We want a small robot vacuum for an online brand that sells to people in small flats with hard floors. It's an impulse buy at the cheap end, so cost comes before everything except safety. Plan on 200,000 a year. Returns would eat the margin: it has to arrive working after an 80 cm drop in its carton, and it can't sit whirring against a skirting board until someone rescues it. If it meets a wall, it should be on its way again within 5 seconds. Rugs and door sills don't matter.

It should be no more than 185 mm across, 65 mm high and 300 g, so it gets under furniture and ships as a small parcel. One press starts it, another stops it, with no app. I want 45 minutes of running at about 3 W, and room for 15 g of dirt that the owner can tip out without tools. Nobody should be able to get an adult finger on the fan while emptying it. Someone will lean on it, so allow for 100 N pressed down on the middle of the top. A jammed wheel or fan mustn't overheat anything. It charges within 4 hours from the brand's stock lead, USB-A to micro-B, 5 V, with a plug of 6.85 x 1.8 mm. Whatever stores the energy needs UN 38.3 papers, because these go by air.

Our factory does stamping, moulding in plastic and rubber, turning, die casting, electronics assembly and packing. It buys motors, batteries, fasteners, springs, foam and textiles from the usual trade suppliers.

**Design reasoning**

**1. What the floor and the owner ask of it**

- I design for 250 g, or 2.45 N. The driven wheels should carry nearly half of that, about 0.57 N each.
- The drive stands 42 mm ahead of the centre and two free wheels 40 mm behind it. A 100 N hand on the middle puts 100 x 40/82 = 49 N on the drive and 26 N on each free wheel.
- Low cost rules out any part that only senses or decides, if the wheels can do the job themselves.

**2. Getting away from a wall without sensors**

The usual answer is two driven wheels, each with a motor and gearbox, plus a bumper, switches and a controller. It would fit in 185 mm, but it doubles the drive and adds electronics. I use one motor and a wheel pair on an endless swivel. An upright shaft through the swivel drives the axle by a crown gear.

- One wheel has a soft tyre that grips to about 0.45 N (friction 0.8). The other is bare ABS and skids at about 0.17 N (friction 0.3).
- At a wall the bare wheel skids and the tyre rolls round the swivel. The wheels sit 10.5 mm off the swivel and the gear reaction adds 6.7 mm of lever: 17.2 x 0.45 - 3.8 x 0.17 = 7.1 N mm. Journal friction is estimated at 0.7 N mm greased and 2.1 dry.
- While cruising, the gear reaction is only 0.03 N x 6.7 mm = 0.2 N mm. The wheels resist turning with 0.17 x 21 = 3.6 N mm, so the pair holds its course and the body trails behind.

**3. Motor and gears**

- A size 130 motor gives 0.6 mN m at 8,000 rpm. Four stages, 3.5 x 3 x 2.4 x 2, make 50.4:1. That gives 159 rpm on 24 mm wheels, or 0.2 m/s.
- At 90% a mesh the axle gets 0.6 x 50.4 x 0.66 = 20 mN m. Skidding both wheels takes (0.45 + 0.17) x 12 = 7.4 mN m, so the wheels slip before the motor stalls.
- Nylon gears run against acetal ones, because unlike plastics wear less on each other. A closed two-piece nylon case keeps hair out and clamps the motor by its flats and bosses.

**4. The swivel under a leaning hand**

- With 24.5 N on each wheel and 3.6 mm to the middle of its seat, the 2 mm steel axle sees 32 x 88/(π x 2³) = 112 MPa.
- The acetal carrier turns on a 6 mm neck and pushes up on a ring of about 20 mm² under the gear case: 49/20 = 2.5 MPa.
- A cup round that ring holds grease in and dust out.
- The gear case passes the 49 N on to the base as a pull on its three screws. By their places the front one takes about 32 N.

**5. Fan above the dirt, not beside it**

- The fan's scroll is 58 mm wide over its walls. Beside the drawer it would take all the width out to the rim. Even at 185 mm across only about 9 mm would be left, and a cell, a board and both free wheels also need that side.
- So the fan stands over the drawer and blows straight out at ten slots. Drawer, inlet plate, impeller and upright motor stack up to 52.6 mm, under a dome 57 mm high.
- The 45 mm impeller turns at about 10,500 rpm and is estimated to need 0.7 mN m; its motor gives 3.7 stalled. I estimate 1.4 litres of air a second, which is 5 m/s through the 7 x 40 mm floor inlet.
- The guard in the fan's eye is closed in the middle, 9.4 mm across. Its openings are 6.3 mm wide from there to the edge.
- The fan's shaft and hub end level with the vanes, 0.8 mm behind the guard. That leaves a hub 2.7 mm long; one of 5.5 mm would grip better, but stand 0.6 mm out through the guard, where a finger could touch it.

**6. A drawer that seals but slides**

- A box that drops out downward means turning the robot over with its inlet up. A drawer comes out level. A chimney round its inlet and a baffle over the chimney keep most dirt in.
- The drawer runs in 0.8 mm low, clear of the foam gasket. Ramps then lift it, and it squeezes the foam from 2 to 1.4 mm. About 880 mm² at 8 kPa makes 7 N.
- A moulded tongue latches it. The pull to open is estimated at 17 N.

**7. Shell**

- Base and dome are ABS. The dome is 1.8 mm thick, and its skirt leans 1.1 degrees at the seam, so it leaves the mould without a separate draft.
- Six screws from below keep the top clean. Their wells rise to 24 mm, so the 8 mm screw used everywhere else also fits here.

**8. Power and wiring**

- One protected 14500 lithium cell, 0.8 Ah, feeds both motors without a converter. They draw 0.37 + 0.46 = 0.83 A, or 3.1 W. Forty-five minutes take 0.62 Ah.
- The charger gives 0.28 A: 0.8/0.28 = 2.9 h, plus the taper at the end.
- A latching switch gates a transistor that starts the motors over 0.8 s, so that the bare wheel does not skid at the start.
- Each motor has a resettable fuse that trips by 0.8 A (drive) or 1.2 A (fan), under the stalled currents of 1 and 1.6 A.
- Three plugged wire pairs stay on the base. None crosses the swivel.

**How the pieces are made**

- At 200,000 a year all 24 plastic and rubber designs are injection moulded. Walls are mostly 1.2 to 1.8 mm with 0.7 degrees of draft. Where mould halves shut on each other under bridges and barbs, the faces lean 3 degrees.
- The slots and the button hole are the shell's only features that need slides.
- The upright shaft and the axle are cold-headed steel, knurled where parts press on. The factory doesn't cold-head, so they have to come from a fastener supplier.
- Filter, gasket and cell pad are die cut. The board is two-layer FR4.
- Also bought: motors, capacitors, cell, switch, socket, connectors, pins, lead, and 20 identical 2.3 x 8 tapping screws.

**Order of assembly**

1. Stretch the tyre on its wheel. Press the wheels and crown gear on the axle, and the pinions on the upright shaft and the drive motor.
2. Put the greased carrier and the shaft into the gear case and press on the output gear. Add axle and cover, then pins, spur gear, motor, crown gear and lid. The crown gear lies over the motor's pinion, so it goes in after the motor.
3. Snap the free wheels into the base. Screw down the drive, then the cell under its strap.
4. Fit the inlet plate with its gasket, then the fan.
5. Fit board and button; plug in the wires.
6. Put on the dome, drive six screws, slide in the drawer.

For service, the dome lifts off bare after six screws. To change the cell, take off the fan (three screws) and the strap (two), then pull the cell off its adhesive pad.

**Check against the brief**

- Width 185 mm: met, 166 mm over the button.
- Height 65 mm: met, 57 mm.
- Mass 300 g: met on the estimate of 250 g; to be weighed.
- 45 minutes at about 3 W: met by calculation, with 0.18 Ah of a new cell to spare.
- Charge in 4 hours: to be tested, because of the taper.
- Stock lead: met, the socket is 6.9 x 1.85 mm inside for a plug of 6.85 x 1.8 mm.
- One press on, one press off, no app: met by the latching switch.
- Away from a wall in 5 s: to be tested. The margin over a dry journal is 7.1 to 2.1 N mm, but dust on the tyre eats into it.
- 15 g of dirt: to be tested. The drawer holds an estimated 41 ml, enough for grit and crumbs; lint will fill it sooner.
- Emptying without tools: to be tested. The drawer comes out by hand and a fingernail lifts its lid, but the 17 N pull has to go through thumb ribs only 0.6 mm high.
- Adult fingers off the fan: missed. The hub is shut off behind the closed middle of the guard. The vanes turn 2.2 mm behind the guard's outer face, but behind openings of 6 to 8 mm ISO 13857 asks for at least 5 mm, whatever their shape. The guard needs a ring halfway across its 6.3 mm openings: 1.2 mm wide, it leaves gaps of (6.3 - 1.2)/2 = 2.6 mm, and up to 4 mm the standard asks for only 2 mm. The new guard is then to be tested with a test finger. The hub has only 2.7 mm of length to grip the shaft, so its press fit has to be tested too.
- 100 N on top: to be tested. As a point load it dents the dome by about 0.41 x 100 x 170/(2,200 x 1.8²) = 1 mm, and the fan motor's end is 1.7 mm below the skin, 12 mm off centre. Under a dome 56 mm high the gap would be only 0.7 mm, and the skin might touch the motor.
- Jams: fuses sized; heating to be tested.
- 80 cm drop in the carton: to be tested.
- UN 38.3: to come from the cell's supplier.
- Low cost: not costed. Parts, moulds and assembly have to be priced before release.

Weak spots still open: the inlet has no flap, so a tilted drawer can spill; the chimney needs one. Clearance is 3 mm under the base and 2.4 mm under the drawer's grip ribs. Hair can wind round the open wheels and jam them, so their hubs need hair guards.

design.py (build123d, millimetres) builds the pieces and their assembly, and ends with product, the parts list, where each made piece names the folder of its shop programs. Its other words: bodies: what moves as one, the first standing still; joins: how the copies of a body hold; joints: a tree, each at 0 in the pose drawn; after: joints that move first; holds_by: the pair that keeps a setting, or hand, or load; loose: taken away before the rest moves; stops: copies that meet at the end of a range; couples: gears, screws, belts and cables; rolls: how it runs on the floor; cables: drawn only; order: each copy with the way it comes from, and how far; show: about six seconds of the product at work; comes_out: pulls right out; along: threaded on before the wire is fixed; beside: lies by the product; limbs: a latch, tab or flap that bends as part of its piece; yearly: how many are made in a year; spec: the ratings, loads, sizes and flows of such a product; lead: screwed in along its way; drives: what moves each axis; tools: tool points with their payload. Part 1 of 2:

FILE: design.py
"""Mini bump-and-go floor vacuum. It cruises toward -x; the button is at +x, the drawer and the exhaust at +y."""

import math

from build123d import *


def polar(r, angle, about=(0, 0)):
    return about[0] + r * math.cos(math.radians(angle)), about[1] + r * math.sin(math.radians(angle))


# Mouldings and screws
DRAFT = 0.7
SHUT_OFF = 3  # the lean of faces on which the halves of a mould shut
ROOT, RIB_ROOT = 0.8, 0.5  # radii at the foot of a wall, and of a rib or boss
WALL = 1.4  # inner housings
THIN = 1.2  # drawer, lids and collars
SCREW_D, SCREW_L, SCREW_HEAD = 2.3, 8, 4.4  # one tapping screw throughout
PILOT, CLEAR, BOSS = 1.9, 2.6, 5
WELL, WELL_OUT, SEAT = 5.2, 7.8, 1.6  # counterbore for a head, and the land under the head
SOCKET, SOCKET_H = 5.3, 1  # collar that centres a boss

# Dome
RADIUS, HEIGHT = 82.5, 57
CROWN_R, SHOULDER_R = 170, 38
SHOULDER_X = RADIUS - SHOULDER_R
SHOULDER_Z = HEIGHT - CROWN_R + math.sqrt((CROWN_R - SHOULDER_R) ** 2 - SHOULDER_X**2)
DOME_WALL = 1.8
SEAM_Z = 12
SLOTS, SLOT_PITCH, SLOT_W, SLOT_Z = 10, 3.7, 1.6, (19.6, 29.6)

# Base
GROUND, FLOOR = 3, 1.6
DECK = GROUND + FLOOR
FOOT_R, RIM_R, RIM_Z = 80.6, 82.3, 11.8
LIP_IN, LIP_OUT, LIP_PLAY, LIP_Z, DECK_R = 79.9, 80.9, 0.65, 13.6, 79.3
SHELL_SCREWS = [polar(72, angle) for angle in (63, 117, 154, 206, 270, 334)]
SHELL_Z, POST = 24, 4.6  # where the dome's posts stand on the base's wells
CRUSH = 0.1  # each rib of the button on the stem
GATE_AT, GATE_RING = (-33, 37.5), 10
BUTTON_D, BUTTON_HOLE, BUTTON_L, BUTTON_X, BUTTON_Z = 6.4, 7, 8, 83.6, 7.9
BUTTON_DISH_R, BUTTON_DISH = 6, 0.3
PORT_ANGLE, PORT_W, PORT_H = 11.5, 8.6, 2.9

# Dust drawer
DRAWER_W, DRAWER_END, DRAWER_TOP, DRAWER_PLAY = 40, -39, 16.8, 0.3
DRAWER_RIM = DRAWER_TOP - THIN
LEDGE = 1.9
LIFT, RAMP_L, LAND = 0.8, 3, 5  # the drawer runs in under its gasket; ramps lift it, and it goes the last 5 on their lands
RUNNER_Z = DECK + LIFT
NOSE_L, HEEL_Y = 2, 78.5  # where its runners begin and end
FUNNEL, INLET, CHIMNEY_Z = (12, 58), (7, 40), 9  # the chimney keeps the dirt in
GRIP_Y, GRIP_PITCH, GRIP_H = 58, 3, 0.6
TONGUE_W, TONGUE_T, KEEPER_Y = 13, 1.4, -52
CATCH, CATCH_ANGLE, CATCH_LIFT = 0.9, 50, 5  # the barb's depth, the slope of its back, and the degrees that the tongue can bend
ROOF_Z = 18.2  # top of the drawer's tunnel
TUNNEL_W = DRAWER_W + 2 * DRAWER_PLAY
TUNNEL_END = DRAWER_END - 0.2
BRIDGES = [-24, 42, 55, 68]
BRIDGE_L, BRIDGE_Z = 8, DRAWER_TOP + 0.15
LID_PLAY, SKIRT_H = 0.12, 2.6
BEAD, BEAD_L, BEAD_Y, BEAD_Z = 0.23, 10, (-15, 50), DRAWER_RIM - 1.7  # higher than the play, so that the walls stay sprung
LID_NOTCHES = [(side * (DRAWER_W / 2 - LID_PLAY), y) for side in (-1, 1) for y in BEAD_Y]  # open over the beads for the mould
FILTER, FILTER_Z, FILTER_T, FILTER_PLAY = (30, 40), 13, 0.5, 0.15
FRAME_H, FRAME_SPINE = DRAWER_TOP - FILTER_Z, 4
FRAME_BEAD, FRAME_BEAD_L, FRAME_BEAD_Z, FRAME_BEAD_ANGLE = 0.6, 8, 2.1, 45
NAIL_NOTCH, NAIL_LUG = (10, 2.6), (6, 1.2)  # how wide, and how far beyond the filter's pocket and frame
BAFFLE_W = INLET[0] + 3
GASKET, GASKET_HOLE, GASKET_T = (FILTER[0] + 8, FILTER[1] + 10), (FILTER[0] - 3, FILTER[1] - 3), 2

# Motors of size 130, to the sizes of the FA-130
MOTOR_D, MOTOR_FLATS, MOTOR_L, MOTOR_CAP = 20.1, 15.1, 25, 5
MOTOR_BOSS, MOTOR_BOSS_H = 6.15, 1.7
REAR_BOSS, REAR_BOSS_H, REAR_FLAT = 10, 2.3, 3.9  # on the end cap, flatted toward the tags
DRIVE_SHAFT, FAN_SHAFT = (38, 9.4), (32.2, 4.9)  # overall, and out of the can's front; the fan's ends flush in the rear boss
TAG_X, TAG_Y, TAG_Z = 4, 11, -22.5
SHAFT_D, HEAD_D, HEAD_H = 2, 3.4, 0.8
PRESSED, RUNNING = 1.98, 2.15  # bores on a 2 mm shaft; under each pressed one the shaft is knurled up to 2.1, which passes a running one

# Fan
FAN_AT = (3, 12)
FAN_FLOOR, FAN_CEILING, FAN_MOTOR_Z = ROOF_Z + WALL, 29.5, 25.3
POCKET_FLOOR = 1
IMPELLER_D, IMPELLER_Z, VANES, EYE_D = 45, 20.4, 7, 22
IMPELLER_T, VANE_T, DISH_BEND = 1.1, 1, 2
GUARD_SPOKES, GUARD_DISC = 5, 9.4  # the disc covers the hub
IMPELLER_DISH = [(0, 1.4), (12.6, 2.2), (17.6, 7.2), (IMPELLER_D / 2, 7.2)]  # the back plate dips under the motor
SCROLL = (24.5, 27.5, 31.5)  # radius at the tongue, after half a turn and after a whole one
DUCT_W, DUCT_Y = 36, 64
FAN_SCREWS = [(27, -18), (-27, 36), (35, 34)]
HOOK_W, HOOK_BARB, HOOK_GAP = 4, 0.6, 9  # its width at the barb, the barb, and the gap that it stands in
FAN_POCKET = Pos(FAN_AT) * Rot(0, 0, -90)
HOOK_Z = FAN_MOTOR_Z + MOTOR_L - MOTOR_CAP + 0.15

# Wheels
SWIVEL_AT, SWIVEL_D, SWIVEL_PLAY = (-42, 0), 38.8, 0.9
WHEEL_D, WHEEL_W, WHEEL_Y, WHEEL_RIM, WHEEL_HUB = 24, 5, 10.5, 19.6, (-2.7, 1.5)
WEB, GATE_PAD = 1.4, 1.8  # between hub and rim, and the land round a gate
WHEEL_GATE = (5, 0, WHEEL_W / 2 - 0.3)  # on a pad on the web's outer side, away from the thrust face
WHEEL_SLOTS = [(0, side * (WHEEL_Y + 0.1)) for side in (-1, 1)]
TYRE_STRETCH = 0.22
AXLE_Z = WHEEL_D / 2
AXLE_HEAD_Y = WHEEL_Y + WHEEL_HUB[1]  # one wheel stops against the axle's head, the other is flush with its end
AXLE_L = 2 * AXLE_HEAD_Y
IDLER_D, IDLER_W, IDLER_PIN = 18, 6, (2, 14)
IDLER_GATE = (1.75, 0, IDLER_W / 2 - 0.3)  # in a pocket of the hub's end, 0.6 under the thrust face
IDLERS = [(40, -48), (40, 48)]
FORK_Y, LEAF_Y, LEAF_L = 5.4, IDLER_PIN[1] / 2 + 0.15, 10.4  # the outer face of a pin's seat, and the sprung leaf at the pin's end
LEAF_TOP = IDLER_D / 2 + 1
BARB, BARB_W = 0.7, 3  # how far the leaf's barb reaches under the pin
BARB_Z = (IDLER_D - IDLER_PIN[0]) / 2 - 0.05

# Swivel carrier
CARRIER_BOX, CARRIER_TOP = (20, 15.2), 22.5
NECK_D, NECK_PLAY, JOURNAL_D, THRUST_Z, JOURNAL_TOP = 6, 0.16, 9, 22.8, 30.9
GREASE_CUP, GREASE_CUP_H = JOURNAL_D + 1, 1.8
CARRIER_SCREWS = [(-15, 0), (15, 0)]
CARRIER_PEGS = [(0, -16.9), (0, 16.9)]

# Gear train of 50.4 : 1 as (module, pinion's teeth, wheel's teeth), from the motor to the axle
STAGE_1, STAGE_2, STAGE_3, STAGE_4 = (0.5, 8, 28), (0.5, 10, 30), (0.6, 10, 24), (0.8, 8, 16)
PRESSURE_ANGLE, SHIFT, ADDENDUM, BACKLASH = 20, 0.3, 0.9, 0.16  # the last three in modules
SPUR_X = STAGE_3[0] * (STAGE_3[1] + STAGE_3[2]) / 2
CROWN_X = SPUR_X + STAGE_2[0] * (STAGE_2[1] + STAGE_2[2]) / 2
# With all the play taken up, the spur stages open by 0.07 and 0.14 and keep contact ratios of 1.2 and 1.1.
GEAR_PIN, PIN_SEAT, GEAR_BORE = (1.5, 16), 1.46, 1.56  # pressed in the case, and the clusters' running bore
PIN_HOLE, PIN_CLEAR = 1.52, 1.9  # in the lid: the spur's pin locates it; the crown's, pressed in 4 diameters deep, stands clear
PIN_FLOOR = WALL / 2  # the pins are shut in between blind holes of case and lid
GEAR_FACE, MOTOR_PINION, CLUSTER_PINION, SPUR_FACE, CROWN_DISC = 3.5, 5, 4.3, 2.1, 1.2
END_FLOAT, LAND_H = 0.3, 0.7  # the thrust lands are higher than the vestige of a gate
SHAFT_Z, SHAFT_L = 17.4, 19.5
OUTPUT_Z, SPUR_Z, GEAR_TOP = 28.8, 28.3, 38
OUTPUT_WEB_Z, OUTPUT_HUB, HUB_PLAY = JOURNAL_TOP + 0.2, 4, 0.15


def crown_offset(stage):
    """From the pinion's axis to the crown's disc."""
    return stage[0] * (stage[1] / 2 + SHIFT + ADDENDUM + 0.3)


AXLE_CROWN_HUB = (crown_offset(STAGE_4) - CARRIER_BOX[1] / 2 + WALL + 0.15, 6)

# Gear case, along its own x from the swivel to the motor
CASE_ANGLE, CASE_Z, CASE_IN, CASE_WALL = -55, 24.8, 20.4, 1.9
MOTOR_X, MOTOR_Z = CROWN_X + 4 + DRIVE_SHAFT[1], CASE_Z + WALL + MOTOR_FLATS / 2
SEAT_PLAY = 0.02  # round the motor's bosses
CASE_END = MOTOR_X + MOTOR_L + END_FLOAT
CASE_CEILING = MOTOR_Z + MOTOR_FLATS / 2
CROWN_Z = MOTOR_Z + crown_offset(STAGE_1)
CASE_FEET, CASE_FOOT_Z, ARM_H = [(-25, 9), (19, -19), (50, -17)], 14, 7.5
LID_SCREWS = [(MOTOR_X - 1, -14.2), (MOTOR_X - 1, 14.2)]
LID_PEG, LID_PEG_D, PEG_SLOT = (53, 13.2), 2, (2.7, 2.1)  # it clocks the lid, in a slot that points at the spur's pin
TAG_WINDOW = (MOTOR_X - TAG_Z - 0.4, 0)
CASE_PLACE = Pos(SWIVEL_AT) * Rot(0, 0, CASE_ANGLE)
CASE_POSTS = [tuple((CASE_PLACE * Pos(foot)).position)[:2] for foot in CASE_FEET]

# Cell, board and wiring
CELL_D, CELL_L, CELL_X = 14.3, 52.5, 41.5
CELL_PAD = (10, 24, 2)
CRADLE_D, CRADLE_Z = 15, 12.9  # takes a protected 14500 of up to 14.8; the pad presses it up into the strap
CELL_Z = CRADLE_Z + (CRADLE_D - CELL_D) / 2
STRAP_Y, STRAP_W, STRAP_SPAN = -6, 11, 22.6
STRAP_HOLES = [(side * STRAP_SPAN / 2, 0) for side in (-1, 1)]
STRAP_SCREWS = [(CELL_X + x, STRAP_Y) for x, _ in STRAP_HOLES]
BOARD_X, BOARD_Y, BOARD_R, BOARD_T = 56, (-23, 29), 79.4, 1.2
BOARD_TOP = RIM_Z + BOARD_T
BOARD_SCREWS, BOARD_PEG = [(66, -18), (64, 24)], (59, -19)
BOARD_SCREW_HOLE, BOARD_PEG_HOLE, SWITCH_HOLE = 2.7, 2, 0.9
PORT_R, PORT_TAB_R, PORT_TAB_W = 81.3, 80.6, 11
SWITCH_X, SWITCH_BODY, STEM, STEM_OUT, SWITCH_TRAVEL = 72.8, (10, 7.5, 6.9), 2.8, 5.8, 2
SWITCH_PINS = [(x, y) for y in (-1.6, 1.6) for x in (-7.5, -5, -2.5)]
HEADER_PITCH, HEADER_H, PLUG_H, HEADER_MIDDLE = 2, 6, 8, [(0.55, 0)]  # JST PH: the body stands off the row of pins
HEADERS = {"drive": (59.5, -10), "cell": (59.5, 0), "fan": (59.5, 10)}
WIRE_D, CLIPS, CLIP_Z = 1.2, [(28, -35), (12, -59)], 10

# Charging lead
LEAD_D, LEAD_PLACE = 2.2, Pos(111, -45, 0) * Rot(0, 0, 44)
PLUG_A, PLUG_MICRO = Pos(40, -15.5, 3.5) * Rot(0, 0, -26), Pos(-40.5, -3, 5.2) * Rot(0, 0, 180)
GRIP_A, GRIP_MICRO, RELIEF_L = (15, 14.5, 7), (15, 10, 5.4), 3

UP = (Align.CENTER, Align.CENTER, Align.MIN)
CUT, KEEP = Mode.SUBTRACT, Mode.INTERSECT
MIDDLE = [(0, 0)]


# Features that many pieces use


def peg(spots, d, z0, z1, mode=Mode.ADD, taper=DRAFT):
    """Round bosses or holes, d across at z0 and narrowing toward z1."""
    radii = [d / 2, d / 2 - abs(z1 - z0) * math.tan(math.radians(taper))]
    with Locations(*[(x, y, min(z0, z1)) for x, y in spots]):
        if taper:
            return Cone(*(radii if z1 > z0 else radii[::-1]), abs(z1 - z0), align=UP, mode=mode)
        return Cylinder(d / 2, abs(z1 - z0), align=UP, mode=mode)


def rise(outline, z0, z1, mode=Mode.ADD, taper=DRAFT):
    """An outline set at z0, extruded to z1 and drafted so that it narrows on the way."""
    start = Plane((0, 0, z0), z_dir=(0, 0, z1 - z0))
    blocks = [Solid.extrude(Pos(0, 0, z0) * face, (0, 0, z1 - z0)) for face in outline.faces()]
    if taper:
        blocks = [block.draft(block.faces() - block.faces().filter_by(Plane.XY), start, taper) for block in blocks]
    return add(blocks, mode=mode)


def oblong(spots, w, l, r=0):
    with BuildSketch() as outline:
        with Locations(*spots):
            RectangleRounded(w, l, r) if r else Rectangle(w, l)
    return outline.sketch


def pad(spots, w, l, z0, z1, r=0, mode=Mode.ADD, taper=DRAFT):
    """Oblong pads or pockets, w by l at z0 and narrowing toward z1."""
    return rise(oblong(spots, w, l, r), z0, z1, mode, taper)


def section(points, plane=Plane.XZ):
    with BuildSketch(plane) as outline:
        with BuildLine():
            Polyline(*points, close=True)
        make_face()
    return outline.sketch


def turned(points, mode=Mode.ADD):
    """A section of (r, z) points revolved about z."""
    return revolve(section(points), Axis.Z, mode=mode)


def lead_in(spots, d, z, way, size=0.3, mode=CUT):
    """Chamfers the mouths of holes that run from z up (way 1) or down (way -1)."""
    peg(spots, d + 2 * size, z, z + way * (size + 0.05), mode, 45)


def pilot(spots, z0, z1, mode=CUT):
    peg(spots, PILOT, z0, z1, mode, 0.55)
    lead_in(spots, PILOT, z0, 1 if z1 > z0 else -1, mode=mode)


def round_roots(builder, z, radius):
    """Fillets the inside corners where the last feature meets the face at height z."""
    fillet([edge for edge in builder.edges(Select.NEW) if all(abs((edge @ t).Z - z) < 0.01 for t in (0, 0.5, 1))], radius)


def arm(a, b, width):
    """A round-ended strip from a to b."""
    with BuildSketch() as outline:
        SlotCenterPoint(((a[0] + b[0]) / 2, (a[1] + b[1]) / 2), b, width)
    return outline.sketch


# Shell


def dome_body(inset=0.0):
    """The dome as a solid, smaller by inset: a shallow crown that runs tangent into the shoulder."""
    blend = math.degrees(math.acos(SHOULDER_X / (CROWN_R - SHOULDER_R)))
    start = math.degrees(math.asin((SEAM_Z - SHOULDER_Z) / (SHOULDER_R - inset)))
    with BuildPart() as body:
        with BuildSketch(Plane.XZ):
            with BuildLine():
                shoulder = CenterArc((SHOULDER_X, SHOULDER_Z), SHOULDER_R - inset, start, blend - start)
                crown = CenterArc((0, HEIGHT - CROWN_R), CROWN_R - inset, blend, 90 - blend)
                Polyline(crown @ 1, (0, SEAM_Z), shoulder @ 0)
            make_face()
        revolve(axis=Axis.Z)
    return body.part


def exhaust_slots():
    with BuildSketch(Plane.XZ.offset(-70)) as slots:
        with Locations((0, sum(SLOT_Z) / 2)), GridLocations(SLOT_PITCH, 0, SLOTS, 1):
            SlotOverall(SLOT_Z[1] - SLOT_Z[0], SLOT_W, rotation=90)
    return slots.sketch


def make_dome():
    with BuildPart() as posts:
        peg(SHELL_SCREWS, POST, SHELL_Z, 42, taper=-0.55)
        for x, y in SHELL_SCREWS:
            rise(arm((x, y), (1.15 * x, 1.15 * y), 1), SHELL_Z + SOCKET_H + 0.5, 42, taper=-0.55)
        add(dome_body(DOME_WALL / 2), mode=KEEP)
    with BuildPart() as cores:  # they follow the skin, so that it does not sink over the posts
        pilot(SHELL_SCREWS, SHELL_Z, 42, Mode.ADD)
        add(dome_body(DOME_WALL - 0.3), mode=KEEP)
    with BuildPart() as dome:
        add(dome_body())
        add(dome_body(DOME_WALL), mode=CUT)
        peg(MIDDLE, 2 * (LIP_OUT + LIP_PLAY), SEAM_Z, LIP_Z + 0.3, CUT, 2)  # rebate for the base's lip
        add(posts.part)
        add(cores.part, mode=CUT)
        pad([(0, RADIUS)], TUNNEL_W + 0.2, 16, SEAM_Z - 1, DRAWER_TOP + DRAWER_PLAY, mode=CUT, taper=1)  # notch over the drawer
        extrude(exhaust_slots(), -15, mode=CUT)
    return dome.part


def base_body():
    with BuildPart() as body:
        turned([(0, GROUND), (FOOT_R, GROUND), (RIM_R, RIM_Z), (0, RIM_Z)])
        fillet(body.edges().sort_by(Axis.Z)[0], 1.2)
    return body.part


def port_notch():
    with BuildPart() as notch:
        pad([(RADIUS, 0)], 12, PORT_W, RIM_Z + 0.1, RIM_Z - PORT_H, taper=4)
        pad([(RADIUS, 0)], 12, PORT_TAB_W + 1, LIP_Z + 1, RIM_Z, taper=2)  # the lip stops for the board's tab
    return notch.part.rotate(Axis.Z, PORT_ANGLE)


def wheel_arch(grow):
    """The room for an idler, larger by grow."""
    with BuildPart() as arch:
        pad(MIDDLE, IDLER_D + 2.4 + 2 * grow, IDLER_W + 1.8 + 2 * grow, GROUND, IDLER_D + 1 + grow)
        fillet(arch.edges().group_by(Axis.Z)[-1].filter_by(Axis.Y), 8 + grow)
        fillet(arch.edges().group_by(Axis.Z)[-1].filter_by(Axis.X), THIN / 2 + grow)
    return arch.part


def idler_room():
    """The arch's inside, and a seat for the pin that opens downward; its ends lean for the mould's shut-off."""
    z, r = IDLER_D / 2, IDLER_PIN[0] / 2 + 0.03
    with BuildPart() as room:
        with BuildSketch(Plane.XZ):
            with BuildLine():
                seat = CenterArc((0, z), r, 0, 180)
                Polyline(seat @ 1, (-BARB_W / 2, GROUND), (BARB_W / 2, GROUND), seat @ 0)
            make_face()
        extrude(amount=LEAF_Y, both=True)
        pad(MIDDLE, IDLER_D, 2 * FORK_Y, z + r + 0.5, GROUND, mode=KEEP, taper=-SHUT_OFF)
        add(wheel_arch(0))
    return room.part


def pin_leaves():
    """Two leaves that stand free in slots of the floor. The pin's ends push them aside, and their barbs spring back under it."""
    tip = IDLER_PIN[1] / 2 - BARB
    barb = [(tip, BARB_Z), (tip, BARB_Z - 0.5), (LEAF_Y + 0.1, BARB_Z - 3), (LEAF_Y + 0.1, BARB_Z)]
    with BuildPart() as leaves:
        pad([(LEAF_L / 2 - 1, LEAF_Y + THIN / 2)], LEAF_L + 3, THIN, GROUND, LEAF_TOP, taper=0.55)
        extrude(section(barb, Plane.YZ), BARB_W / 2, both=True)
        mirror(about=Plane.XZ)
    return leaves.part


def under_bridges():
    """The room under each bridge, down through the ledges. Its ends lean, because the mould's halves shut off on them."""
    with BuildPart() as room:
        pad(MIDDLE, TUNNEL_W + 0.7, 2 * RADIUS, GROUND, BRIDGE_Z)
        fillet(room.edges().group_by(Axis.Z)[-1].filter_by(Axis.Y), ROOT)
        pad([(0, y) for y in BRIDGES], TUNNEL_W + 2, BRIDGE_L, BRIDGE_Z, GROUND, mode=KEEP, taper=-SHUT_OFF)
    return room.part


def make_base():
    with BuildPart() as tunnel:
        pad([(0, TUNNEL_END - WALL + 65)], TUNNEL_W + 2 * WALL + 0.2, 130, DECK - 0.1, ROOF_Z, 1.5)
        turned([(0, GROUND), (LIP_IN + 0.3, GROUND), (LIP_IN + 0.3, LIP_Z), (DECK_R, ROOF_Z + 0.1), (0, ROOF_Z + 0.1)], KEEP)
    with BuildPart() as arch:
        add(wheel_arch(THIN))
        pad([(LEAF_L + WALL / 2, 0)], WALL, 2 * (LEAF_Y + THIN), GROUND, LEAF_TOP, taper=0.55)  # the leaves' root, across the arch's end
    land = DRAWER_END + NOSE_L + LAND
    with BuildPart() as ramps:
        ramp = section([(TUNNEL_END - 0.1, DECK), (land + RAMP_L, DECK), (land, RUNNER_Z), (TUNNEL_END - 0.1, RUNNER_Z)], Plane.YZ.offset(TUNNEL_W / 2 - LEDGE))
        extrude(ramp, LEDGE + 0.3, dir=(1, 0, 0))
        mirror(about=Plane.YZ)
    with BuildPart() as base:
        add(base_body())
        turned([(0, RIM_Z), (LIP_OUT, RIM_Z), (LIP_OUT - 0.1, LIP_Z), (0, LIP_Z)])
        turned([(0, DECK), (DECK_R, DECK), (LIP_IN, LIP_Z), (0, LIP_Z)], CUT)

        # Drawer tunnel: the floor runs on as two ledges with a ramp at the far end, and four bridges tie the walls
        add(tunnel.part)
        peg([SWIVEL_AT], SWIVEL_D + 2 * SWIVEL_PLAY + 2 * WALL, DECK - 0.1, AXLE_Z - 1)
        fillet(base.faces().filter_by(Plane.XY).filter_by_position(Axis.Z, DECK - 0.01, DECK + 0.01).edges(), ROOT)  # along rim, tunnel and collar
        with BuildPart(mode=CUT) as way:
            pad([(0, TUNNEL_END + 65)], TUNNEL_W, 130, DECK, ROOF_Z + 1, RIB_ROOT, taper=-DRAFT)
            fillet(way.faces().sort_by(Axis.Z)[0].edges(), DRAWER_PLAY)
        pad([(0, TUNNEL_END + 65)], TUNNEL_W - 2 * LEDGE, 130, GROUND, DECK + 1, mode=CUT, taper=0)
        pad([(0, y) for y in BRIDGES], TUNNEL_W + 1, BRIDGE_L, BRIDGE_Z - ROOT, ROOF_Z, taper=0)
        add(under_bridges(), mode=CUT)
        add(ramps.part)
        pad([(0, TUNNEL_END - 0.7)], TONGUE_W + 3, 3, ROOF_Z + 1, RIM_Z - CATCH - LIFT - 0.5, mode=CUT)
        with BuildPart():  # keeper for the drawer's catch
            pad([(0, KEEPER_Y + WALL / 2)], TONGUE_W + 2, WALL, DECK - 0.1, RIM_Z, 0.5)
            pad([(side * TONGUE_W / 3, KEEPER_Y + 3) for side in (-1, 1)], THIN, 5, DECK - 0.1, RIM_Z - 1.5)
        round_roots(base, DECK, RIB_ROOT)

        peg([SWIVEL_AT], SWIVEL_D + 2 * SWIVEL_PLAY, GROUND, ROOF_Z + 1, CUT, -DRAFT)
        with Locations(*IDLERS):
            add(arch.part)
        round_roots(base, DECK, RIB_ROOT)
        pad(IDLERS, 5.4, 2 * FORK_Y, DECK - 0.1, IDLER_D / 2 + 2.4, taper=0.55)  # seats for the pins
        slot = LEAF_Y + THIN + BARB + 0.5 - FORK_Y
        pad([(x + LEAF_L / 2 - 1.85, y + side * (FORK_Y + slot / 2)) for x, y in IDLERS for side in (-1, 1)], LEAF_L + 3.7, slot, DECK + RIB_ROOT, GROUND, mode=CUT, taper=0)
        with Locations(*IDLERS):
            add(pin_leaves())
            add(idler_room(), mode=CUT)

        # Wells for the shell screws
        peg(SHELL_SCREWS, WELL_OUT + 0.4, DECK - 0.1, SHELL_Z + SOCKET_H)
        round_roots(base, DECK, ROOT)
        peg(SHELL_SCREWS, POST + 0.7, SHELL_Z + SOCKET_H, SHELL_Z, CUT, 8)
        peg(SHELL_SCREWS, WELL + 0.2, GROUND, SHELL_Z - SEAT, CUT)
        peg(SHELL_SCREWS, CLEAR, GROUND, SHELL_Z + 1, CUT, 0)

        # Bosses for gear case, fan, board and cell strap
        for spots, top in ((CASE_POSTS, CASE_FOOT_Z), (FAN_SCREWS, ROOF_Z), (BOARD_SCREWS, RIM_Z), (STRAP_SCREWS, CRADLE_Z)):
            peg(spots, BOSS, top, DECK - 0.1, taper=-DRAFT)
            round_roots(base, DECK, RIB_ROOT)
            pilot(spots, top, max(top - 6 * PILOT, DECK - 0.4))
        peg([BOARD_PEG], 3.2, DECK - 0.1, RIM_Z)
        round_roots(base, DECK, RIB_ROOT)
        peg([BOARD_PEG], BOARD_PEG_HOLE - 0.1, RIM_Z, BOARD_TOP + 1, taper=3)

        # Cell cradle and wire clips
        pad([(CELL_X, y) for y in (-16, 16)], CRADLE_D + 3, THIN, DECK - 0.1, CRADLE_Z - 1)
        round_roots(base, DECK, RIB_ROOT)
        with Locations((CELL_X, 0, CRADLE_Z)):
            Cylinder(CRADLE_D / 2, 40, rotation=(90, 0, 0), mode=CUT)
        pad([(CELL_X, side * (CELL_L / 2 + 1)) for side in (-1, 1)], 9, THIN, DECK - 0.1, CRADLE_Z - 2)
        round_roots(base, DECK, RIB_ROOT)
        peg([(x, y + side * (WIRE_D / 2 + 1)) for x, y in CLIPS for side in (-1, 1)], 2.2, DECK - 0.1, CLIP_Z)

        # Button hole, charging port and the ring round the gate
        with Locations((RADIUS, 0, BUTTON_Z)):
            Cylinder(BUTTON_HOLE / 2, 10, rotation=(0, 90, 0), mode=CUT)
        add(port_notch(), mode=CUT)
        with BuildSketch(Plane.XY.offset(GROUND)):
            with Locations(GATE_AT):
                Circle(GATE_RING / 2)
                Circle(GATE_RING / 2 - 1, mode=CUT)
        extrude(amount=0.3, mode=CUT)
    return base.part


def make_button():
    with BuildPart() as button:
        peg(MIDDLE, BUTTON_D, 0, BUTTON_L)
        fillet(button.edges().sort_by(Axis.Z)[-1], 0.8)
        with Locations((0, 0, BUTTON_L + BUTTON_DISH_R - BUTTON_DISH)):
            Sphere(BUTTON_DISH_R, mode=CUT)
        pad(MIDDLE, STEM + 0.2, STEM + 0.2, 0, 3, mode=CUT, taper=0)  # socket for the switch's stem
        peg([polar(STEM / 2 - CRUSH + 0.35, 90 * k) for k in range(4)], 0.7, 0, 3, taper=0)  # crush ribs
        pad(MIDDLE, STEM + 0.5, STEM + 0.5, 0, 0.4, mode=CUT, taper=45)
        peg(MIDDLE, 2.2, 3, BUTTON_L - 1.6, CUT)
    return button.part


# Dust drawer


def drawer_room(inset, z0, z1):
    """The inside of the drawer from z0 down to z1, smaller by inset."""
    front = RIM_R - 1.7 - inset
    with BuildPart() as room:
        pad([(0, DRAWER_END + 1.3 + 65)], DRAWER_W - 2.6 - 2 * inset, 130 - 2 * inset, z0, z1, 1.5 - min(inset, 1))
        turned([(0, GROUND), (FOOT_R - 1.5 - inset, GROUND), (front - 0.1, SEAM_Z), (front, DRAWER_TOP), (0, DRAWER_TOP)], KEEP)
    return room.part


def funnel(grow):
    """The floor inlet and its chimney, larger by grow."""
    with BuildPart() as mouth:
        for (w, l), z in ((FUNNEL, GROUND + grow - 0.01), (INLET, GROUND + 2.5 + grow), ((INLET[0] - 0.2, INLET[1] - 0.2), CHIMNEY_Z)):
            with BuildSketch(Plane.XY.offset(z)):
                RectangleRounded(w + 2 * grow, l + 2 * grow, 3 + grow)
        loft(ruled=True)
    return mouth.part


def snap_beads(inset, z, way):
    """Ridges on both long walls, inset from the drawer's inside, that point outward (way 1) or inward (way -1)."""
    x = DRAWER_W / 2 - 1.3 - inset
    ridge = section([(x - way * 0.1, z - 0.7), (x + way * BEAD, z - 0.1), (x + way * BEAD, z + 0.1), (x - way * 0.1, z + 0.7)])
    with BuildPart() as beads:
        for y in BEAD_Y:
            extrude(Pos(0, y) * ridge, BEAD_L / 2, both=True)
        mirror(about=Plane.YZ)
    return beads.part


def make_drawer():
    middle = [(0, DRAWER_END + 65)]
    belly = TUNNEL_W - 2 * LEDGE - 2 * DRAWER_PLAY
    crest = KEEPER_Y - CATCH / math.tan(math.radians(CATCH_ANGLE))
    tongue = [(DRAWER_END + 0.5, SEAM_Z), (KEEPER_Y, SEAM_Z), (KEEPER_Y, RIM_Z), (crest, RIM_Z - CATCH), (crest - 0.6, RIM_Z - CATCH),
              (crest - 2.6, SEAM_Z), (crest - 2.6, SEAM_Z + TONGUE_T), (DRAWER_END + 0.5, SEAM_Z + TONGUE_T)]
    # The runners lie clear of the ledges: the nose stands on the base's ramps, and the heel is a ramp itself
    relief = [(DRAWER_END, DECK), (HEEL_Y - LAND, DECK), (HEEL_Y - LAND - RAMP_L, RUNNER_Z), (DRAWER_END + NOSE_L, RUNNER_Z), (DRAWER_END, RUNNER_Z + 0.7)]
    with BuildPart() as drawer:
        pad(middle, DRAWER_W, 130, SEAM_Z, DRAWER_TOP, 2)
        pad(middle, DRAWER_W, 130, SEAM_Z, DECK, 2)
        extrude(section(relief, Plane.YZ), DRAWER_W, both=True, mode=CUT)
        pad([(0, DRAWER_END + 65.2)], belly, 130, RUNNER_Z + 0.7, GROUND, 1)
        fillet(drawer.edges(Select.NEW).sort_by(SortBy.LENGTH)[-2:], DRAWER_PLAY)  # under the runners, no larger than the play beside the ledges
        turned([(0, GROUND), (FOOT_R - 0.8, GROUND), (FOOT_R + 0.2, GROUND + 1), (RIM_R + 0.1, SEAM_Z), (RIM_R - 0.4, DRAWER_TOP), (0, DRAWER_TOP)], KEEP)
        peg(MIDDLE, 2 * (RIM_R - 1.7), DRAWER_TOP, DRAWER_RIM, CUT, 0)  # the lid lies behind the front
        with BuildPart(mode=CUT) as room:
            add(drawer_room(0, DRAWER_RIM, RUNNER_Z + THIN))
            fillet(room.faces().sort_by(Axis.Z)[0].edges(), THIN / 2)
        with BuildPart(mode=CUT) as sump:
            pad([(0, DRAWER_END + 66.4)], belly - 2 * THIN, 130, RUNNER_Z + 2 * THIN, GROUND + THIN, 1)
            peg(MIDDLE, 2 * (FOOT_R - 1), RUNNER_Z + 2 * THIN, GROUND + THIN, KEEP, 8)
            fillet(sump.faces().sort_by(Axis.Z)[0].edges(), 0.5)
        add(funnel(THIN))
        round_roots(drawer, GROUND + THIN, THIN / 2)
        add(funnel(0), mode=CUT)
        with BuildSketch(Plane.YZ) as catch:
            Polygon(*tongue, align=None)
            with Locations((DRAWER_END + 0.35, SEAM_Z + TONGUE_T / 2)):
                Rectangle(0.6, TONGUE_T + 2 * THIN)
            fillet([catch.vertices().sort_by_distance((DRAWER_END, z))[0] for z in (SEAM_Z, SEAM_Z + TONGUE_T)], THIN / 2)
        extrude(amount=TONGUE_W / 2, both=True)
        add(snap_beads(0, BEAD_Z + 0.9, -1))
        pad([(0, BEAD_Y[1] + 14)], DRAWER_W + 1, 10, DRAWER_RIM + 0.1, DRAWER_RIM - 1, mode=CUT, taper=5)  # for a nail under the lid

        # The thumb grip is an arrow of ribs
        pad([(0, GRIP_Y + k * GRIP_PITCH) for k in range(4)], 9, 1.6, GROUND, GROUND - GRIP_H, 0.5, taper=10)
        tip = GRIP_Y + 4 * GRIP_PITCH - 0.8
        rise(section([(-5.5, tip), (5.5, tip), (0, tip + 6)], Plane.XY), GROUND, GROUND - GRIP_H, taper=10)
    return drawer.part


def filter_pocket():
    """The frame's seat in the lid, a notch for a nail at each end, and a way for the air on each side of the baffle."""
    outlet, way = [(0, FAN_AT[1])], (FILTER[0] - BAFFLE_W) / 2 - THIN
    with BuildPart() as pocket:
        pad(outlet, *FILTER, DRAWER_TOP, FILTER_Z, 2)
        pad(outlet, NAIL_NOTCH[0], FILTER[1] + 2 * NAIL_NOTCH[1], DRAWER_TOP, FILTER_Z, 1)
        pad([(side * (BAFFLE_W + way) / 2, FAN_AT[1]) for side in (-1, 1)], way, FILTER[1] - 2 * THIN, FILTER_Z, FILTER_Z - 1, 1, taper=0)
    return pocket.part


def make_drawer_lid():
    """The baffle under the filter roofs the chimney and throws the dirt sideways into the drawer."""
    outlet = [(0, FAN_AT[1])]
    with BuildPart() as lid:
        pad([(0, DRAWER_END + 65.1)], DRAWER_W - 0.2, 130, DRAWER_RIM, DRAWER_TOP, 2, taper=0)
        chamfer(lid.edges().group_by(Axis.Z)[-1], 0.7)  # leads in under the gasket
        peg(MIDDLE, 2 * (RIM_R - 2), DRAWER_RIM, DRAWER_TOP, KEEP, 3)
        with BuildPart():  # skirt
            add(drawer_room(LID_PLAY, DRAWER_RIM, DRAWER_RIM - SKIRT_H))
            peg(MIDDLE, 2 * (RIM_R - 2.1), DRAWER_RIM, DRAWER_RIM - SKIRT_H, KEEP, 2)
        with BuildPart(mode=CUT):
            pad([(0, DRAWER_END + 67.5)], DRAWER_W - 5, 130, DRAWER_RIM - SKIRT_H, DRAWER_RIM, 0.5)
            peg(MIDDLE, 2 * (RIM_R - 3.3), DRAWER_RIM - SKIRT_H, DRAWER_RIM, KEEP)
        add(snap_beads(LID_PLAY + 0.02, BEAD_Z, 1))
        pad(LID_NOTCHES, 2.6, BEAD_L + 0.6, DRAWER_RIM, DRAWER_TOP, mode=CUT, taper=0)
        pad(outlet, FILTER[0] + 2 * THIN, FILTER[1] + 2 * THIN, DRAWER_RIM, FILTER_Z - 1, 3.2)
        pad(outlet, NAIL_NOTCH[0] + 2 * THIN, FILTER[1] + 2 * (NAIL_NOTCH[1] + THIN), DRAWER_RIM, FILTER_Z - 1, 2.2)
        add(filter_pocket(), mode=CUT)
        # The pocket's wall stops for the frame's beads, which catch under the lid's plate
        pad([(side * (FILTER[0] / 2 + 0.65), FAN_AT[1]) for side in (-1, 1)], 1.6, FRAME_BEAD_L + 2, FILTER_Z - 1, DRAWER_RIM, mode=CUT)
    return lid.part


def make_filter_frame():
    """Its long sides span from end to end, and spring in by 0.45 as their beads pass the lid's plate: about 5 N lift it out."""
    w, l = (size - 2 * FILTER_PLAY for size in FILTER)
    window, root, crest = (w - FRAME_SPINE) / 2 - 2.4, w / 2 - 0.1, w / 2 + FRAME_BEAD
    back = (crest - root) / math.tan(math.radians(FRAME_BEAD_ANGLE))
    ridge = [(root, FRAME_BEAD_Z - 1.5), (crest, FRAME_BEAD_Z - 0.3), (crest, FRAME_BEAD_Z), (root, FRAME_BEAD_Z + back)]
    with BuildPart() as frame:
        extrude(section(ridge), FRAME_BEAD_L / 2, both=True)
        mirror(about=Plane.YZ)
        pad(MIDDLE, w, l, FRAME_BEAD_Z, 0, 2)
        pad(MIDDLE, w, l, FRAME_BEAD_Z, FRAME_H, 2)
        pad(MIDDLE, NAIL_LUG[0], l + 2 * NAIL_LUG[1], FRAME_BEAD_Z, FRAME_H, 0.5)
        pad(MIDDLE, w - 2, l - 2, FRAME_H, 1, 1, CUT, 0)
        chamfer(frame.faces().sort_by(Axis.Z)[-1].inner_wires()[0].edges(), 0.3)
        fillet(frame.faces().filter_by(Plane.XY).sort_by(Axis.Z)[1].edges(), 0.3)
        pad([(side * (FRAME_SPINE + window) / 2, 0) for side in (-1, 1)], window, l - 4.8, 0, 1, 1, CUT, 0)
    return frame.part


def make_filter():
    with BuildPart() as cloth:
        pad(MIDDLE, FILTER[0] - 2.9, FILTER[1] - 2.9, 0, FILTER_T, 1, taper=0)
    return cloth.part


def make_gasket():
    """Soft open-cell polyurethane, 8 kPa at its squeeze of 30%: 7 N in all. It covers the joint between filter frame and lid."""
    with BuildPart() as gasket:
        pad(MIDDLE, *GASKET, 0, GASKET_T, 5.5, taper=0)
        pad(MIDDLE, *GASKET_HOLE, 0, GASKET_T, 2, CUT, 0)
    return gasket.part


# Fan


def scroll(grow):
    """The air's way seen from above, larger by grow: a spiral of two arcs, then a duct to the slots."""
    (x, y), (a, b, c) = FAN_AT, SCROLL
    second, radius = (x, y + (c - b) / 2), (b + c) / 2
    with BuildSketch() as way:
        with BuildLine():
            ThreePointArc((x, y + a), (x - (a + b) / 2, y + (a - b) / 2), (x, y - b))
            outer = CenterArc(second, radius, -90, 108)
            Polyline(outer @ 1, (DUCT_W / 2, DUCT_Y), (DUCT_W / 2, 90), (-DUCT_W / 2, 90), (-DUCT_W / 2, DUCT_Y), (x, y + a))
        make_face()
        fillet(way.vertices().sort_by_distance((x, y + a))[0], 2.2)
        if grow:
            offset(amount=grow, kind=Kind.INTERSECTION)
    return way.sketch


def fan_ears():
    """Lugs from the scroll's wall to its three screws."""
    with BuildSketch() as ears:
        for spot in FAN_SCREWS:
            add(arm(FAN_AT, spot, 7.6))
    return ears.sketch


def motor_outline(grow=0.0):
    with BuildSketch() as outline:
        Circle(MOTOR_D / 2 + grow)
        Rectangle(MOTOR_D + 10, MOTOR_FLATS + 2 * grow, mode=KEEP)
    return outline.sketch


def make_inlet_plate():
    with BuildPart() as plate:
        with BuildSketch(Plane.XY.offset(ROOF_Z)):
            add(scroll(WALL))
            add(fan_ears())
            add(oblong([(0, FAN_AT[1])], GASKET[0] + 2, GASKET[1] + 2, 6))
            Circle(DECK_R - 0.5, mode=KEEP)
        extrude(amount=WALL)
        with BuildSketch(Plane.XY.offset(FAN_FLOOR)):  # lip that centres the housing
            add(scroll(-0.15))
            add(scroll(-1.15), mode=CUT)
            Circle(DUCT_Y + 6, mode=KEEP)
        extrude(amount=0.7)
        peg(FAN_SCREWS, 7.4, ROOF_Z, ROOF_Z - SOCKET_H)
        peg(FAN_SCREWS, SOCKET + 0.1, ROOF_Z - SOCKET_H, ROOF_Z, CUT, 8)
        peg(FAN_SCREWS, CLEAR, ROOF_Z, FAN_FLOOR, CUT, 0)
        with BuildSketch(Plane((*FAN_AT, ROOF_Z))):  # the eye; its spokes keep fingers out when the drawer is drawn
            Circle(EYE_D / 2)
            with PolarLocations(EYE_D / 4, GUARD_SPOKES):
                Rectangle(EYE_D / 2 + 1, THIN, mode=CUT)
            Circle(GUARD_DISC / 2, mode=CUT)
        extrude(amount=WALL, mode=CUT)
    return plate.part


def hook_taper(z0, z1):
    """A hook widens toward its root, and the window under it runs on with its flanks: the mould's halves shut off on them."""
    lean = math.tan(math.radians(SHUT_OFF))
    with BuildPart() as taper:
        extrude(section([(side * (HOOK_W / 2 + (HOOK_Z - z) * lean), z) for side, z in ((-1, z0), (1, z0), (1, z1), (-1, z1))]), MOTOR_D, both=True)
    return taper.part


def hook_windows():
    """Room under the two barbs, open through the pocket's floor."""
    low, edge = FAN_MOTOR_Z - 2, MOTOR_D / 2
    inner, lean = edge - HOOK_BARB - 0.5, (HOOK_Z - low) * math.tan(math.radians(SHUT_OFF))
    with BuildPart() as windows:
        extrude(section([(inner - lean, low), (edge + 0.3, low), (edge + 0.08, HOOK_Z), (inner, HOOK_Z)], Plane.YZ), HOOK_GAP, both=True)
        add(hook_taper(low, HOOK_Z), mode=KEEP)
        mirror(about=Plane.XZ)
    return Pos(FAN_AT) * windows.part


def fan_limit():
    """The duct ends just behind the slots."""
    return dome_body(DOME_WALL + 0.5)


def fan_room():
    with BuildPart() as room:
        rise(scroll(0), FAN_FLOOR, FAN_CEILING)
        fillet(room.faces().sort_by(Axis.Z)[-1].edges(), 0.6)
        rise(FAN_POCKET * motor_outline(WALL + 0.2), FAN_CEILING, FAN_MOTOR_Z - POCKET_FLOOR, CUT)
        fillet(room.faces().sort_by(Axis.Z)[-1].inner_wires()[0].edges(), WALL / 2)
    return room.part


def make_fan_housing():
    top, edge = FAN_CEILING + WALL, MOTOR_D / 2
    with BuildPart() as hook:
        pad([(0, edge + 0.4)], HOOK_GAP, 2.4, top - 0.1, HOOK_Z + 2.2, taper=0.55)
        add(hook_taper(top - 0.1, HOOK_Z + 2.2), mode=KEEP)
        extrude(section([(edge - HOOK_BARB, HOOK_Z), (edge - HOOK_BARB, HOOK_Z + 0.5), (edge + 0.5, HOOK_Z + 2.3), (0, HOOK_Z + 2.3), (0, HOOK_Z)], Plane.YZ), HOOK_W, both=True, mode=CUT)
    with BuildPart() as housing:
        rise(scroll(WALL), FAN_FLOOR, top)
        rise(fan_ears(), FAN_FLOOR, FAN_FLOOR + SEAT, taper=0)
        round_roots(housing, FAN_FLOOR + SEAT, WALL / 2)
        add(fan_limit(), mode=KEEP)
        rise(FAN_POCKET * motor_outline(WALL + 0.3), top - 0.1, top + 9)
        round_roots(housing, top, WALL / 2)
        pad([FAN_AT], HOOK_GAP, MOTOR_D + 6, top, top + 10, mode=CUT, taper=-DRAFT)
        add(fan_room(), mode=CUT)
        with BuildPart(mode=CUT) as pocket:
            rise(FAN_POCKET * motor_outline(0.04), FAN_MOTOR_Z, top + 9, taper=-0.55)
            fillet(pocket.faces().sort_by(Axis.Z)[0].edges(), WALL / 2)
        with Locations(FAN_AT), PolarLocations(0, 2):
            add(hook.part)
        roots = housing.edges(Select.NEW).filter_by(Axis.X).group_by(Axis.Y)
        fillet(roots[0] + roots[-1], WALL / 2)
        add(hook_windows(), mode=CUT)
        peg([FAN_AT], MOTOR_BOSS + 0.1, FAN_MOTOR_Z - POCKET_FLOOR, FAN_MOTOR_Z, CUT, 0)
        peg(FAN_SCREWS, CLEAR, FAN_FLOOR, FAN_FLOOR + SEAT, CUT, 0)
    return housing.part


def make_impeller():
    with BuildSketch() as vane:  # curved backward; it turns anticlockwise seen from above
        with BuildLine(mode=Mode.PRIVATE) as spine:
            ThreePointArc(polar(8, 0), polar(15, -30), polar(IMPELLER_D / 2 - 0.8, -50))
        SlotArc(spine.wire(), VANE_T)
    with BuildPart() as blade:
        rise(vane.sketch, 0, 8, taper=-DRAFT)
        turned([*[(r, z + 0.5) for r, z in IMPELLER_DISH], (IMPELLER_D / 2, -1), (0, -1)], KEEP)
    hub_end = FAN_MOTOR_Z - FAN_SHAFT[1] - IMPELLER_Z  # pressed on until it is flush with the shaft's end
    hub_top = IMPELLER_DISH[0][1] + 1.3
    face = [*IMPELLER_DISH[:-1], (IMPELLER_D / 2 + 1, IMPELLER_DISH[-1][1])]
    back = [(r - 0.45 * (0 < r < 20), z + IMPELLER_T) for r, z in face]
    with BuildPart() as impeller:
        with BuildSketch(Plane.XZ) as plate:
            Polygon(*face, *back[::-1], align=None)
            for corners, radius in (((back[1], face[2]), DISH_BEND), ((face[1], back[2]), DISH_BEND + IMPELLER_T)):
                fillet([plate.vertices().sort_by_distance(corner)[0] for corner in corners], radius)
        revolve(axis=Axis.Z)
        with PolarLocations(0, VANES):
            add(blade.part)
        fillet(impeller.edges(Select.NEW), VANE_T / 2)
        peg(MIDDLE, IMPELLER_D, 0, back[-1][1], KEEP, 0)
        peg(MIDDLE, 5.6, hub_top, hub_end, taper=5)
        fillet(impeller.edges(Select.NEW).sort_by(Axis.Z)[0], VANE_T / 2)
        peg(MIDDLE, PRESSED, hub_end, hub_top, CUT, 0)
        lead_in(MIDDLE, PRESSED, hub_top, -1)
    return impeller.part


# Gears


def half_tooth(module, teeth, shift, r):
    """Half the angle that an involute tooth takes up at radius r, without backlash."""
    pressure = math.radians(PRESSURE_ANGLE)
    local = math.acos(min(module * teeth / 2 * math.cos(pressure) / r, 1))
    return (math.pi / 2 + 2 * shift * math.tan(pressure)) / teeth + (math.tan(pressure) - pressure) - (math.tan(local) - local)


def gear(module, teeth, shift):
    """A spur gear's outline, with a tooth on +x."""
    pitch = module * teeth / 2
    root, tip = pitch + module * (shift - 1.2), pitch + module * (shift + ADDENDUM)
    start = max(pitch * math.cos(math.radians(PRESSURE_ANGLE)), root + 0.1)
    flank = [(r, math.degrees(half_tooth(module, teeth, shift, r) - BACKLASH / 2 / teeth)) for r in (start, (start + tip) / 2, tip)]
    foot, step = flank[0][1] + math.degrees(0.1 * module / root), 360 / teeth
    with BuildSketch() as outline:
        with BuildLine():
            for k in range(teeth):
                rising, falling = ([polar(r, k * step + side * a) for r, a in flank] for side in (-1, 1))
                ThreePointArc(*rising)
                Line(rising[2], falling[2])
                ThreePointArc(*falling)
                Polyline(falling[0], polar(root, k * step + foot), polar(root, (k + 1) * step - foot), polar(start, (k + 1) * step - flank[0][1]))
        make_face()
    return outline.sketch


def crown(stage, face):
    """A disc under z = 0 with face teeth on it, one of them on +x. At each radius they are the rack that fits the pinion."""
    module, mate, teeth = stage
    inner, root, tip = module * teeth / 2 - 0.1, crown_offset(stage), module * (mate / 2 + SHIFT - 0.75)
    with BuildPart() as tooth:
        for r in (inner, inner + face):
            rolling = r * mate / teeth
            slope = math.tan(math.acos(module * mate / 2 * math.cos(math.radians(PRESSURE_ANGLE)) / rolling))
            half = rolling * (math.pi / mate - half_tooth(module, mate, SHIFT, rolling)) - BACKLASH * module / 2
            low, high = (half + (h - rolling) * slope for h in (root, tip))
            with BuildSketch(Plane.YZ.offset(r)):
                Polygon((-low, -0.01), (low, -0.01), (high, root - tip), (-high, root - tip), align=None)
        loft(ruled=True)
    with BuildPart() as wheel:
        peg(MIDDLE, 2 * (inner + face) + 0.25, -CROWN_DISC, 0, taper=0)
        with PolarLocations(0, teeth):
            add(tooth.part)
    return wheel.part


def bore(d, z0, z1):
    peg(MIDDLE, d, z0, z1, CUT, 0)
    lead_in(MIDDLE, d, z0, 1, 0.2)


def make_motor_pinion():
    with BuildPart() as pinion:
        extrude(gear(*STAGE_1[:2], SHIFT), MOTOR_PINION)
        bore(PRESSED, 0, MOTOR_PINION)
    return pinion.part


def make_crown_cluster():
    with BuildPart() as cluster:
        add(crown(STAGE_1, 1.1))
        extrude(gear(*STAGE_2[:2], SHIFT), CLUSTER_PINION)
        bore(GEAR_BORE, -CROWN_DISC, CLUSTER_PINION)
    return cluster.part


def make_spur_cluster():
    with BuildPart() as cluster:
        extrude(gear(*STAGE_3[:2], SHIFT), CLUSTER_PINION)
        rise(gear(*STAGE_2[::2], -SHIFT), CLUSTER_PINION, CLUSTER_PINION + SPUR_FACE, taper=0)
        peg(MIDDLE, 3.4, CLUSTER_PINION + SPUR_FACE, GEAR_TOP - SPUR_Z)  # spacer up to the lid
        bore(GEAR_BORE, 0, GEAR_TOP - SPUR_Z)
    return cluster.part


def make_output_gear():
    """A cup over the swivel's journal. It is pressed on until the shaft's end meets the floor of its hub, which runs in the lid."""
    web, floor = OUTPUT_WEB_Z - OUTPUT_Z, SHAFT_Z + SHAFT_L - OUTPUT_Z
    with BuildPart() as wheel:
        extrude(gear(*STAGE_3[::2], -SHIFT), GEAR_FACE)
        peg(MIDDLE, JOURNAL_D + 1, 0, web, CUT)
        peg(MIDDLE, OUTPUT_HUB, GEAR_FACE, floor + THIN, taper=0)
        chamfer(wheel.edges().sort_by(Axis.Z)[-1], 0.3)
        bore(PRESSED, web, floor)
    return wheel.part


def make_shaft_pinion():
    with BuildPart() as pinion:
        extrude(gear(*STAGE_4[:2], SHIFT), GEAR_FACE)
        bore(PRESSED, 0, GEAR_FACE)
    return pinion.part


def make_axle_crown():
    with BuildPart() as wheel:
        add(crown(STAGE_4, 1.2))
        peg(MIDDLE, 4.6, *AXLE_CROWN_HUB)
        bore(PRESSED, *AXLE_CROWN_HUB)
    return wheel.part


def headed_shaft(length):  # drawn without its knurls
    with BuildPart() as shaft:
        peg(MIDDLE, HEAD_D, -HEAD_H, 0, taper=0)
        fillet(shaft.edges().sort_by(Axis.Z)[0], 0.3)
        peg(MIDDLE, SHAFT_D, 0, length, taper=0)
        chamfer(shaft.edges().sort_by(Axis.Z)[-1], 0.3)
    return shaft.part


def make_upright_shaft():
    return headed_shaft(SHAFT_L)


def make_axle():
    return headed_shaft(AXLE_L)


# Gear case


def case_outline(grow):
    with BuildSketch() as outline:
        add(oblong([((CASE_END - CASE_IN / 2) / 2, 0)], CASE_END + CASE_IN / 2 + 2 * grow, CASE_IN + 2 * grow))
        fillet(outline.vertices().group_by(Axis.X)[0], CASE_IN / 2 - 1 + grow)
        fillet(outline.vertices().group_by(Axis.X)[-1], 0.5 + grow)
    return outline.sketch

def motor_seats(z0):
    """The bulkhead in front of the motor, and half-round seats for both of its bosses."""
    pad([(MOTOR_X - WALL / 2, 0)], WALL, CASE_IN + 1, z0, MOTOR_Z, taper=0.55)
    for x, d in ((MOTOR_X, MOTOR_BOSS), (CASE_END, REAR_BOSS)):
        with Locations((x, 0, MOTOR_Z)):
            Cylinder(d / 2 + SEAT_PLAY, 6, rotation=(0, 90, 0), mode=CUT)


def lid_lugs(z0, z1):
    pad([(x, y - math.copysign(1, y)) for x, y in LID_SCREWS], BOSS + 0.4, BOSS + 2.4, z0, z1, 2.4)
    pad([(LID_PEG[0], LID_PEG[1] - 1)], 4.9, 6.4, z0, z1, 1.9)


def foot_arm(foot, inset):
    """From the case to a foot. The front one, which carries most, flares into the case's side walls."""
    end, root = (WELL_OUT + 1) / 2 - inset, CASE_IN / 2 + 1 - inset
    if foot[0] > 0:
        return arm((foot[0], 0), foot, 2 * end)
    heading = math.degrees(math.atan2(foot[1], foot[0]))
    spread = math.degrees(math.acos((root - end) / math.hypot(*foot)))
    with BuildSketch() as outline:
        with BuildLine():
            nose = CenterArc(foot, end, heading - spread, 2 * spread)
            Polyline(nose @ 1, polar(root, heading + spread), polar(root, heading - spread), nose @ 0)
        make_face()
    return outline.sketch


def make_gear_case():
    floor = CASE_Z + WALL
    with BuildPart() as case:
        for foot in CASE_FEET:  # channels out to the feet
            rise(foot_arm(foot, 0), CASE_Z, CASE_Z + ARM_H)
            rise(foot_arm(foot, WALL), CASE_Z + ARM_H, floor + 0.8, CUT)
        rise(case_outline(CASE_WALL), CASE_Z, MOTOR_Z, taper=0.55)
        lid_lugs(CASE_Z, MOTOR_Z)
        rise(case_outline(0), floor, MOTOR_Z, CUT, -0.55)
        motor_seats(floor)

        # Feet that sit over the base's bosses
        peg(CASE_FEET, WELL_OUT, CASE_Z, CASE_FOOT_Z - SOCKET_H)
        peg(CASE_FEET, WELL, floor + 0.8, CASE_FOOT_Z + SEAT, CUT)
        peg(CASE_FEET, SOCKET + 0.1, CASE_FOOT_Z - SOCKET_H, CASE_FOOT_Z, CUT, 8)
        peg(CASE_FEET, CLEAR, CASE_FOOT_Z, CASE_FOOT_Z + SEAT, CUT, 0)

        # Journal of the swivel; its lower face carries the front of the robot
        peg(MIDDLE, JOURNAL_D, CASE_Z, THRUST_Z)
        peg(MIDDLE, JOURNAL_D, floor, JOURNAL_TOP)
        peg(MIDDLE, NECK_D + NECK_PLAY, THRUST_Z, JOURNAL_TOP, CUT, 0.55)
        lead_in(MIDDLE, NECK_D + NECK_PLAY, THRUST_Z, 1)

        for x, top in ((SPUR_X, SPUR_Z), (CROWN_X, CROWN_Z - CLUSTER_PINION - END_FLOAT + 0.1)):
            peg([(x, 0)], 4.4, floor, top - LAND_H)
            peg([(x, 0)], 3, top - LAND_H, top, taper=0)
            peg([(x, 0)], PIN_SEAT, CASE_Z + PIN_FLOOR, top, CUT, 0)  # the pin is pressed in down to the floor of its seat
            lead_in([(x, 0)], PIN_SEAT, top, -1, 0.2)
        pilot(LID_SCREWS, MOTOR_Z, floor)
        with BuildSketch(mode=Mode.PRIVATE) as slot:
            with Locations(LID_PEG):
                SlotOverall(*PEG_SLOT, rotation=math.degrees(math.atan2(LID_PEG[1], LID_PEG[0] - SPUR_X)))
        rise(slot.sketch, MOTOR_Z, floor, CUT)
    return case.part


def make_gear_lid():
    with BuildPart() as lid:
        rise(case_outline(WALL), MOTOR_Z, CASE_CEILING + WALL, taper=0.55)
        fillet(lid.edges().group_by(Axis.Z)[-1], 1.2)
        lid_lugs(MOTOR_Z, MOTOR_Z + SEAT)
        rise(case_outline(0.08), MOTOR_Z, CASE_CEILING, CUT, 0.55)
        motor_seats(CASE_CEILING)
        peg([LID_PEG], LID_PEG_D, MOTOR_Z, MOTOR_Z - 2.5, taper=3)
        peg(LID_SCREWS, CLEAR, MOTOR_Z, MOTOR_Z + SEAT, CUT, 0)
        bearings = ((0, OUTPUT_HUB + HUB_PLAY, SPUR_Z + CLUSTER_PINION + SPUR_FACE + 0.7), (SPUR_X, PIN_HOLE, GEAR_TOP + END_FLOAT), (CROWN_X, PIN_CLEAR, CROWN_Z + CROWN_DISC + 0.1))
        for x, d, low in bearings:
            peg([(x, 0)], d + 2.8, CASE_CEILING, low)
            peg([(x, 0)], d, low, CASE_CEILING + (WALL - PIN_FLOOR if x else 0), CUT, 0)
            lead_in([(x, 0)], d, low, 1)
        pad([TAG_WINDOW], 5.2, 2 * TAG_X + 4, CASE_CEILING, CASE_CEILING + WALL, 1, CUT, 0)
    return lid.part


# Swivel and wheels


def axle_seats():
    with Locations((0, 0, AXLE_Z)):
        Cylinder(RUNNING / 2, CARRIER_BOX[1] + 1, rotation=(90, 0, 0), mode=CUT)


def make_carrier():
    with BuildPart() as carrier:
        peg(MIDDLE, SWIVEL_D, AXLE_Z, AXLE_Z + WALL)
        pad(MIDDLE, *CARRIER_BOX, AXLE_Z, CARRIER_TOP, 2)
        peg(CARRIER_SCREWS, BOSS, AXLE_Z, AXLE_Z + SCREW_L + 0.4)
        pad(MIDDLE, CARRIER_BOX[0] - 2 * WALL, CARRIER_BOX[1] - 2 * WALL, AXLE_Z, CARRIER_TOP - WALL, 0.6, CUT)
        peg(MIDDLE, GREASE_CUP + 2, CARRIER_TOP, CARRIER_TOP + GREASE_CUP_H)  # it keeps grease on the thrust face, and dust off it
        peg(MIDDLE, GREASE_CUP, CARRIER_TOP + GREASE_CUP_H, CARRIER_TOP, CUT)
        peg(MIDDLE, JOURNAL_D - 0.6, CARRIER_TOP, THRUST_Z, taper=0)
        peg(MIDDLE, NECK_D, THRUST_Z, JOURNAL_TOP - 0.1, taper=0.55)
        chamfer(carrier.edges().sort_by(Axis.Z)[-1], 0.4)
        bore(RUNNING, CARRIER_TOP - WALL, JOURNAL_TOP)
        pad(WHEEL_SLOTS, WHEEL_D + 1.2, WHEEL_W + 1, AXLE_Z, AXLE_Z + WALL, 0.5, CUT, 0)
        axle_seats()
        pilot(CARRIER_SCREWS, AXLE_Z, AXLE_Z + SCREW_L - 0.8)
        peg(CARRIER_PEGS, 1.9, AXLE_Z, AXLE_Z + WALL, CUT, 0)
    return carrier.part


def make_carrier_cover():
    with BuildPart() as cover:
        peg(MIDDLE, SWIVEL_D, AXLE_Z, GROUND)
        fillet(cover.edges().sort_by(Axis.Z)[0], 1)
        peg(MIDDLE, SWIVEL_D - 2 * THIN, AXLE_Z, GROUND + THIN, CUT)
        pad([(0, side * (CARRIER_BOX[1] - WALL) / 2) for side in (-1, 1)], 12, WALL, GROUND + 1, AXLE_Z, taper=0.55)
        pad([(x + math.copysign(0.2, x), y) for x, y in CARRIER_SCREWS], 7.8, 7.6, GROUND + 1, AXLE_Z, 2.5)
        pad(CARRIER_PEGS, 3.2, 4.2, GROUND + 1, AXLE_Z, 1.2)
        peg(CARRIER_PEGS, 1.8, AXLE_Z, AXLE_Z + WALL, taper=4)
        pad(WHEEL_SLOTS, 20, WHEEL_W + 1, GROUND, GROUND + THIN, 0.5, CUT, 0)
        peg(CARRIER_SCREWS, WELL - 0.2, GROUND, AXLE_Z - SEAT, CUT)
        peg(CARRIER_SCREWS, CLEAR, AXLE_Z - SEAT, AXLE_Z, CUT, 0)
        axle_seats()
    return cover.part


def bead(r):
    """The ridge that keeps a tyre on its rim, from the inner side to the outer."""
    return [(r, -WHEEL_W / 2), (r, -0.9), (r + 0.6, -0.4), (r + 0.6, 0.4), (r, 0.9), (r, WHEEL_W / 2)]


def drive_wheel(tread):
    """Hub, web and rim under a tread, which runs from the inner side to the outer."""
    r, (inner, outer) = tread[0][0], WHEEL_HUB
    with BuildPart() as wheel:
        turned([(0, inner), (2.4, inner), (2.5, -WEB / 2), (r - 1.3, -WEB / 2), (r - 1.2, -WHEEL_W / 2), *tread,
                (r - 1.2, WHEEL_W / 2), (r - 1.3, WEB / 2), (2.5, WEB / 2), (2.4, outer), (0, outer)])
        bore(PRESSED, inner, outer)
        peg([WHEEL_GATE[:2]], GATE_PAD, WEB / 2, WHEEL_GATE[2], taper=5)
    return wheel.part


def make_fast_wheel():
    return drive_wheel(bead(WHEEL_RIM / 2))
